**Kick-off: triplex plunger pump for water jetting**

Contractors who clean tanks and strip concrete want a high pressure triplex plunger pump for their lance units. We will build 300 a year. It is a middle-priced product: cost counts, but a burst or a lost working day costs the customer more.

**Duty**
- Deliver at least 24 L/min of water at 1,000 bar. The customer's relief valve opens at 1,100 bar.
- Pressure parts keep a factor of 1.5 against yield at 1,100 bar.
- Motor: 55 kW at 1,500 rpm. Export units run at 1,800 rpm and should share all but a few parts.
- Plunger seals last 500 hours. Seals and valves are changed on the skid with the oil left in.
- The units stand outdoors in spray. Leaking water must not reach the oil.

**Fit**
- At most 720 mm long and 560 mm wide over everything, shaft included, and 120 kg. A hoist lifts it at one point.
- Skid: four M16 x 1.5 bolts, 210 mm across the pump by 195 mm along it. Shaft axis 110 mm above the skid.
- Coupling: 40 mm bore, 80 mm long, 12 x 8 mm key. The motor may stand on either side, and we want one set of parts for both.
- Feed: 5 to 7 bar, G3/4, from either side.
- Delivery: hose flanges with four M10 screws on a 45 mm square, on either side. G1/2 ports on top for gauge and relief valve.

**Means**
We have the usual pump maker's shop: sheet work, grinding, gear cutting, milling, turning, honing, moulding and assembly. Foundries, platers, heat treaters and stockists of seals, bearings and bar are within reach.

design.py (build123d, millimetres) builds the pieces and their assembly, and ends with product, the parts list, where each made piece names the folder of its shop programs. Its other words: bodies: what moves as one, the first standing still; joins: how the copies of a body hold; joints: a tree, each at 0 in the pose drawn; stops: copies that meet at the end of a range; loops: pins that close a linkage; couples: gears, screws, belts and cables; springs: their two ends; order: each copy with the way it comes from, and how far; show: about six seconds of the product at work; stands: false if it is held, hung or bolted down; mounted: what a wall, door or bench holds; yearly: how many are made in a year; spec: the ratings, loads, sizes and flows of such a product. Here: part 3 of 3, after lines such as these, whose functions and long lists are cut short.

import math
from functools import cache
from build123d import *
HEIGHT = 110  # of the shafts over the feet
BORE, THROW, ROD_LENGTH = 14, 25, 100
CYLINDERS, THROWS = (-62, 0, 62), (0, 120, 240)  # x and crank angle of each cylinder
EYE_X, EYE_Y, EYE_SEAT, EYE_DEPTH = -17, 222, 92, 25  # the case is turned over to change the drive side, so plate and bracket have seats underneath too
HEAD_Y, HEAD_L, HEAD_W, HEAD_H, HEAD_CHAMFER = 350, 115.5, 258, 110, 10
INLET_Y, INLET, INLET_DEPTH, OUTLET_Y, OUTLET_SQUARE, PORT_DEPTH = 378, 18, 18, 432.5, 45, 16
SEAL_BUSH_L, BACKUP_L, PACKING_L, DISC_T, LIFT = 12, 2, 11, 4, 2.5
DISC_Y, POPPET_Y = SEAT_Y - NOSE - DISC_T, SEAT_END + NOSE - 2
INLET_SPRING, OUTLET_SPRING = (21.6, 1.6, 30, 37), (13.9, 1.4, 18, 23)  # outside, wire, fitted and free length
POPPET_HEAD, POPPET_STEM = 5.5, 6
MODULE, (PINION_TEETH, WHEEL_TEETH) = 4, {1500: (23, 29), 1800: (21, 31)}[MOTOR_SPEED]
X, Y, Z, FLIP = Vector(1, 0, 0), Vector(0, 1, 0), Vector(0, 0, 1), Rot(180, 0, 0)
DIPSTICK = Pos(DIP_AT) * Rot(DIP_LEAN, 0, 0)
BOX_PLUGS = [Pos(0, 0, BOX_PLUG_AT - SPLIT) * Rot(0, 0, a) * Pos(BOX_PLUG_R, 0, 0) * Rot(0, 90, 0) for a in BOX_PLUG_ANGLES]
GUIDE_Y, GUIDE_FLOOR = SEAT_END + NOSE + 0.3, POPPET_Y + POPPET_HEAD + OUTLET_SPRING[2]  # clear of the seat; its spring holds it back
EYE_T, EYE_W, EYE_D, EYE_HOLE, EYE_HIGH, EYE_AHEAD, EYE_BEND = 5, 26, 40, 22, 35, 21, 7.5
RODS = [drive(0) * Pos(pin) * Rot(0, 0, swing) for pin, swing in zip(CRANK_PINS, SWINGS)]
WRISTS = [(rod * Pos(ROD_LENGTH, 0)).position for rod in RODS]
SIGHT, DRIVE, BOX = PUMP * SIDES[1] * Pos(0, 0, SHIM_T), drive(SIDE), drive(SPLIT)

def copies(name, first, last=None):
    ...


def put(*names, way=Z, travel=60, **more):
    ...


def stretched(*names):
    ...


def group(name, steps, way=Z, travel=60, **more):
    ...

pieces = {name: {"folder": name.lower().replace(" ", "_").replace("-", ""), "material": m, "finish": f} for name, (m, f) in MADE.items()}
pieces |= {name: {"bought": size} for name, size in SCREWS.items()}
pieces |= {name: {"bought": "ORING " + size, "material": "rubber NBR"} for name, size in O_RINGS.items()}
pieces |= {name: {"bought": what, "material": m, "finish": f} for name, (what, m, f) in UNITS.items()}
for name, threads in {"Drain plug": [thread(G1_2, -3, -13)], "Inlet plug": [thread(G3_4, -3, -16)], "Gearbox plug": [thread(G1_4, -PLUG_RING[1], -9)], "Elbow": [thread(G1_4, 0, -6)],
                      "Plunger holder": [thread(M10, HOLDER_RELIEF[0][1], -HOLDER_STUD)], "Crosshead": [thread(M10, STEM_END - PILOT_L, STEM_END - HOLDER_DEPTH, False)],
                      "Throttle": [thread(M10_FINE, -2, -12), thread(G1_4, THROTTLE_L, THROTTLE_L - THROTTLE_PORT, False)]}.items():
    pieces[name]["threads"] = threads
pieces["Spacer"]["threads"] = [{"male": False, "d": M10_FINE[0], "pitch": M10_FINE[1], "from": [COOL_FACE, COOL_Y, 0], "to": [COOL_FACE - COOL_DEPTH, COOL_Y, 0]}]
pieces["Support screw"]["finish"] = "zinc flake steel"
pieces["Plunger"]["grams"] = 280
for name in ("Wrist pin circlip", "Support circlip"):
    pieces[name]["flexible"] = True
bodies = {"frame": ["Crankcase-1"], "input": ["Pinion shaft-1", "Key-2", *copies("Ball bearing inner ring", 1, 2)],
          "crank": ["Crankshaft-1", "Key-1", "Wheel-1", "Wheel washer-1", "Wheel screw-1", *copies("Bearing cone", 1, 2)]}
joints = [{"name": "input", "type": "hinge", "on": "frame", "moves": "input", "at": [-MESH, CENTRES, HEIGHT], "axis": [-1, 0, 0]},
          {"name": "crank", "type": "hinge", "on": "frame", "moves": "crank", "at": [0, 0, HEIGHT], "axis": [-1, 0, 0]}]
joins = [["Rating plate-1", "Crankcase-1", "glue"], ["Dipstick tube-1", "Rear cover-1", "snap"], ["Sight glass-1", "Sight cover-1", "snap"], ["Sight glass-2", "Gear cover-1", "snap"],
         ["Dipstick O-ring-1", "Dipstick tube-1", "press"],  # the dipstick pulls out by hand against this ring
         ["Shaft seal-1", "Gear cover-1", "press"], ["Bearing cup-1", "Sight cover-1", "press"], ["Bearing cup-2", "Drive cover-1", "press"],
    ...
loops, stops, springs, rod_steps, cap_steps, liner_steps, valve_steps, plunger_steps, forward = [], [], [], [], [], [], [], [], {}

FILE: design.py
for k, (x, rod_place, wrist) in enumerate(zip(CYLINDERS, RODS, WRISTS), 1):
    clips, bolts, sleeves = (copies(name, 2 * k - 1, 2 * k) for name in ("Wrist pin circlip", "Rod screw", "Dowel sleeve"))
    back = -rod_place.x_axis.direction
    bodies[f"rod {k}"] = [f"Connecting rod-{k}", f"Small-end bush-{k}", f"Big-end shell-{k}", f"Big-end shell-{k + 3}", f"Rod cap-{k}", *bolts, *sleeves]
    bodies[f"plunger {k}"] = [f"Crosshead-{k}", f"Wrist pin-{k}", *clips, f"Splash washer-{k}", f"Plunger holder-{k}", f"Plunger-{k}"]
    bodies[f"inlet {k}"], bodies[f"outlet {k}"] = [f"Inlet valve-{k}"], [f"Outlet valve-{k}"]
    joints += [{"name": f"rod {k}", "type": "hinge", "on": "crank", "moves": f"rod {k}", "at": rod_place.position, "axis": [-1, 0, 0]},
               {"name": f"plunger {k}", "type": "slide", "on": "frame", "moves": f"plunger {k}", "at": wrist, "axis": [0, 1, 0], "range": [ROD_LENGTH - THROW - wrist.Y, ROD_LENGTH + THROW - wrist.Y]},
               {"name": f"inlet {k}", "type": "slide", "on": "frame", "moves": f"inlet {k}", "at": [x, DISC_Y, HEIGHT], "axis": [0, -1, 0], "range": [0, LIFT], "holds_by": "load"},
               {"name": f"outlet {k}", "type": "slide", "on": "frame", "moves": f"outlet {k}", "at": [x, POPPET_Y, HEIGHT], "axis": [0, 1, 0], "range": [0, LIFT], "holds_by": "load"}]
    loops += [{"between": [f"rod {k}", f"plunger {k}"], "at": wrist, "axis": [1, 0, 0]}]
    stops += [{"joint": f"{side} {k}", "at": at, "between": [f"{side.title()} valve-{k}", f"{other}-{k}"]}
              for side, at, other in (("inlet", 0, "Valve seat"), ("inlet", LIFT, "Plunger bushing"), ("outlet", 0, "Valve seat"), ("outlet", LIFT, "Valve guide"))]
    springs += [{"copy": f"Inlet spring-{k}", "from": ["frame", [x, DISC_Y - INLET_SPRING[2], HEIGHT]], "to": [f"inlet {k}", [x, DISC_Y, HEIGHT]]},
                {"copy": f"Outlet spring-{k}", "from": ["frame", [x, GUIDE_FLOOR, HEIGHT]], "to": [f"outlet {k}", [x, POPPET_Y + POPPET_HEAD, HEIGHT]]}]
    joins += [[f"Small-end bush-{k}", f"Connecting rod-{k}", "press"], [f"Plunger-{k}", f"Plunger holder-{k}", "press"], [f"Plug cap-{k}", f"Casing plug-{k}", "press"],
              [f"High pressure seal-{k}", f"Liner-{k}", "press"]]  # its lips grip, and the inlet spring holds it back through the plunger bushing
    forward |= {c: [0, ROD_LENGTH + 44 - wrist.Y, 0] for c in bodies[f"rod {k}"][:3] + bodies[f"plunger {k}"][:4]}
    rod_steps += group(f"rod {k}", [put(f"Connecting rod-{k}"), put(f"Small-end bush-{k}", way=X), put(f"Big-end shell-{k}", way=back), put(f"Crosshead-{k}", way=Y),
                                    put(f"Wrist pin-{k}", way=X), put(clips[0], way=X), put(clips[1], way=-X)], -Y, 320)
    cap_steps += group(f"cap {k}", [put(f"Rod cap-{k}"), put(f"Big-end shell-{k + 3}", sleeves, way=-back)], path=[back * 30, -Y * 90]) + [put(bolts, path=[back * 41, -Y * 70])]
    plunger_steps += [put(f"Splash washer-{k}", way=Y, travel=90)] + group(f"plunger {k}", [put(f"Plunger holder-{k}"), put(f"Plunger-{k}", way=Y)], Y, 100)
    liner_steps += group(f"liner {k}", [
        put(f"Liner-{k}"), stretched(f"Liner O-ring-{k}"), *[put(f"{n}-{k}", way=-Y) for n in ("High pressure seal", "Back-up ring", "Seal bushing", "Face O-ring")],
        *group(f"support {k}", [put(f"Seal support-{k}"), stretched(f"Support O-ring-{k}", f"Support O-ring-{k + 3}"),
                                *[put(f"{n}-{k}", way=-Y) for n in ("Low pressure seal", "Seal ring", "Support circlip")]], -Y, 30),
        put(copies("Support screw", 10 * k - 9, 10 * k), way=-Y),
        *[put(f"{n}-{k}", way=Y, travel=90) for n in ("Plunger bushing", "Inlet spring", "Inlet valve")], put(f"Seat seal-{k}", way=Y)], -Y, 40)

order = [
    put("Crankcase-1"), *rod_steps, put("Crankshaft-1", way=-X, travel=280, aside=forward),
    put("Bearing cone-1", way=X), put("Bearing cone-2", way=-X, travel=130), put("Shim-1", way=X),
    *group("sight cover", [put("Sight cover-1"), put("Bearing cup-1", way=-X), stretched("Cover O-ring-1"),
                           *group("glass 1", [put("Sight glass-1"), stretched("Glass O-ring-1")], X)], X, 50),
    *group("drive cover", [put("Drive cover-1"), put("Bearing cup-2", way=X), stretched("Cover O-ring-2"),
                           put(copies("Housing screw O-ring", 1, 6), way=X, travel=30)], -X, 130),
    put(copies("Cover screw", 1, 6), way=X), put(copies("Cover screw", 7, 12), way=-X), *cap_steps, put(copies("Stem seal", 1, 3), way=Y, travel=90),
    *group("rear cover", [put("Rear cover-1"), put("Rear cover O-ring-1", way=Y)], -Y, 30), put(copies("Rear cover screw", 1, 8), way=-Y, travel=100),
    *group("drain plug", [put("Drain plug-1"), stretched("Drain plug O-ring-1")], -Y, 30),
    *group("tube", [put("Dipstick tube-1"), stretched("Tube O-ring-1")], DIPSTICK.z_axis.direction, 140),
    *group("dipstick", [put("Dipstick-1"), stretched("Dipstick O-ring-1")], DIPSTICK.z_axis.direction, 130),
    put(copies("Locating dowel", 3, 4), way=-X), put("Gasket-1", way=-X, travel=100), put("Gear housing-1", way=-X, travel=100),
    put(copies("Housing screw", 1, 6), way=-X, travel=110), put("Key-1", way=Y, travel=10),
    # Both ball bearings are pressed on by their inner rings at the bench; the wheel is warmed, and slides on in mesh with the pinion
    *group("gears", [put("Pinion shaft-1"), put("Ball bearing outer ring-1", "Ball bearing inner ring-1", way=X, travel=30),
                     put("Ball bearing outer ring-2", "Ball bearing inner ring-2", way=-X, travel=130), put("Wheel-1", way=-Y, travel=20)], -X, 90),
    put("Wheel washer-1", way=-X), put("Wheel screw-1", way=-X), put("Gearbox O-ring-1", copies("Dowel", 1, 2), way=-X),
    put("Gear cover-1", way=-X, travel=140), put(copies("Gearbox screw", 1, 10), way=-X, travel=80),
    put("Shaft seal-1", way=-X, travel=100), *group("glass 2", [put("Sight glass-2"), stretched("Glass O-ring-2")], -X), put("Key-2", way=Y, travel=20),
    *[step for k, p in enumerate(BOX_PLUGS, 1) for step in group(f"plug {k}", [put(f"Gearbox plug-{k}"), stretched(f"Gearbox plug O-ring-{k}")], (BOX * p).z_axis.direction, 30)],
    *plunger_steps, put(copies("Locating dowel", 1, 2), way=Y), put("Spacer-1", way=Y, travel=130),
    # The head hangs by its two M12 holes and slides on along two guide studs, the fitter's tools, in the holes of two head screws
    *group("head", [put("Head-1"), *[put(copies(n, 1, 3), way=-Y, travel=110) for n in ("Valve guide", "Outlet spring", "Outlet valve")],
                    put(copies("Seat seal", 4, 6), way=-Y), put(copies("Valve seat", 1, 3), way=-Y), *liner_steps,
                    put(copies("Liner screw", 1, 24), way=Y, travel=140), put("Feed O-ring-1", way=-Y)], Y, 130),
    put(copies("Head screw", 1, 8), way=Y, travel=270), *[put(n, way=X) for n in ("Throttle washer-1", "Throttle-1", "Elbow-1")],
    *[put(n, way=-X) for n in ("Inlet washer-1", "Inlet plug-1", "Blank flange-1", copies("Blank screw", 1, 4))],
    put(copies("Casing plug", 1, 3), copies("Hole plug", 1, 4), "Rating plate-1"), put(copies("Casing plug", 4, 6), way=-Z), put(copies("Plug cap", 1, 3)),
    put("Lifting bracket-1"), put("Bracket screw-1"),
]


def lifts(crank):
    """The inlet valve is open while its plunger withdraws, the outlet valve while it advances."""
    return {f"{side} {k}": LIFT * (way * math.sin(math.radians(crank + a)) > 0.2) for k, a in enumerate(THROWS, 1) for side, way in (("inlet", 1), ("outlet", -1))}


RATIO = PINION_TEETH / WHEEL_TEETH
product = {
    "name": "High pressure triplex plunger pump", "yearly": 300, "pieces": pieces, "bodies": bodies, "joins": joins, "joints": joints,
    "loops": loops, "stops": stops, "springs": springs, "order": order, "stands": False, "mounted": ["Crankcase-1"],  # bolted down by its feet; loose, it tips toward the head
    "couples": [{"follows": "crank", "drive": "input", "ratio": -RATIO, "between": ["Wheel-1", "Pinion shaft-1"]}],
    "show": [{"move": {"input": -crank / RATIO, **lifts(crank)}, "seconds": 0.5, "steady": True} for crank in range(60, 721, 60)],
    "spec": {
        "size": [501, 644, None], "grams": 96000, "mates": [["Head-1", "G3/4"], ["Head-1", "G1/2"], ["Crankcase-1", "M16x1.5"]],
        "loads": [{"in": "Head-1", "bar": 1100}, {"in": "Liner-2", "bar": 1100}, {"joint": "input", "newton_metres": 375},
                  {"on": "Lifting bracket-1", "newtons": 1080, "way": [0.15, 0.5, 0.85], "at": [EYE_X, EYE_Y + EYE_AHEAD + EYE_T / 2, HEIGHT + EYE_SEAT + EYE_HIGH + EYE_HOLE / 2]}],
        "flows": [{"of": "water", "bar": 1100, "in": [HEAD_W / 2 - 5, INLET_Y, HEIGHT], "out": [HEAD_W / 2 - 5, OUTLET_Y, HEIGHT],
                   "open": {"inlet 2": LIFT, "outlet 2": LIFT}, "shut": {"inlet 2": 0, "outlet 2": 0}}],
    },
}
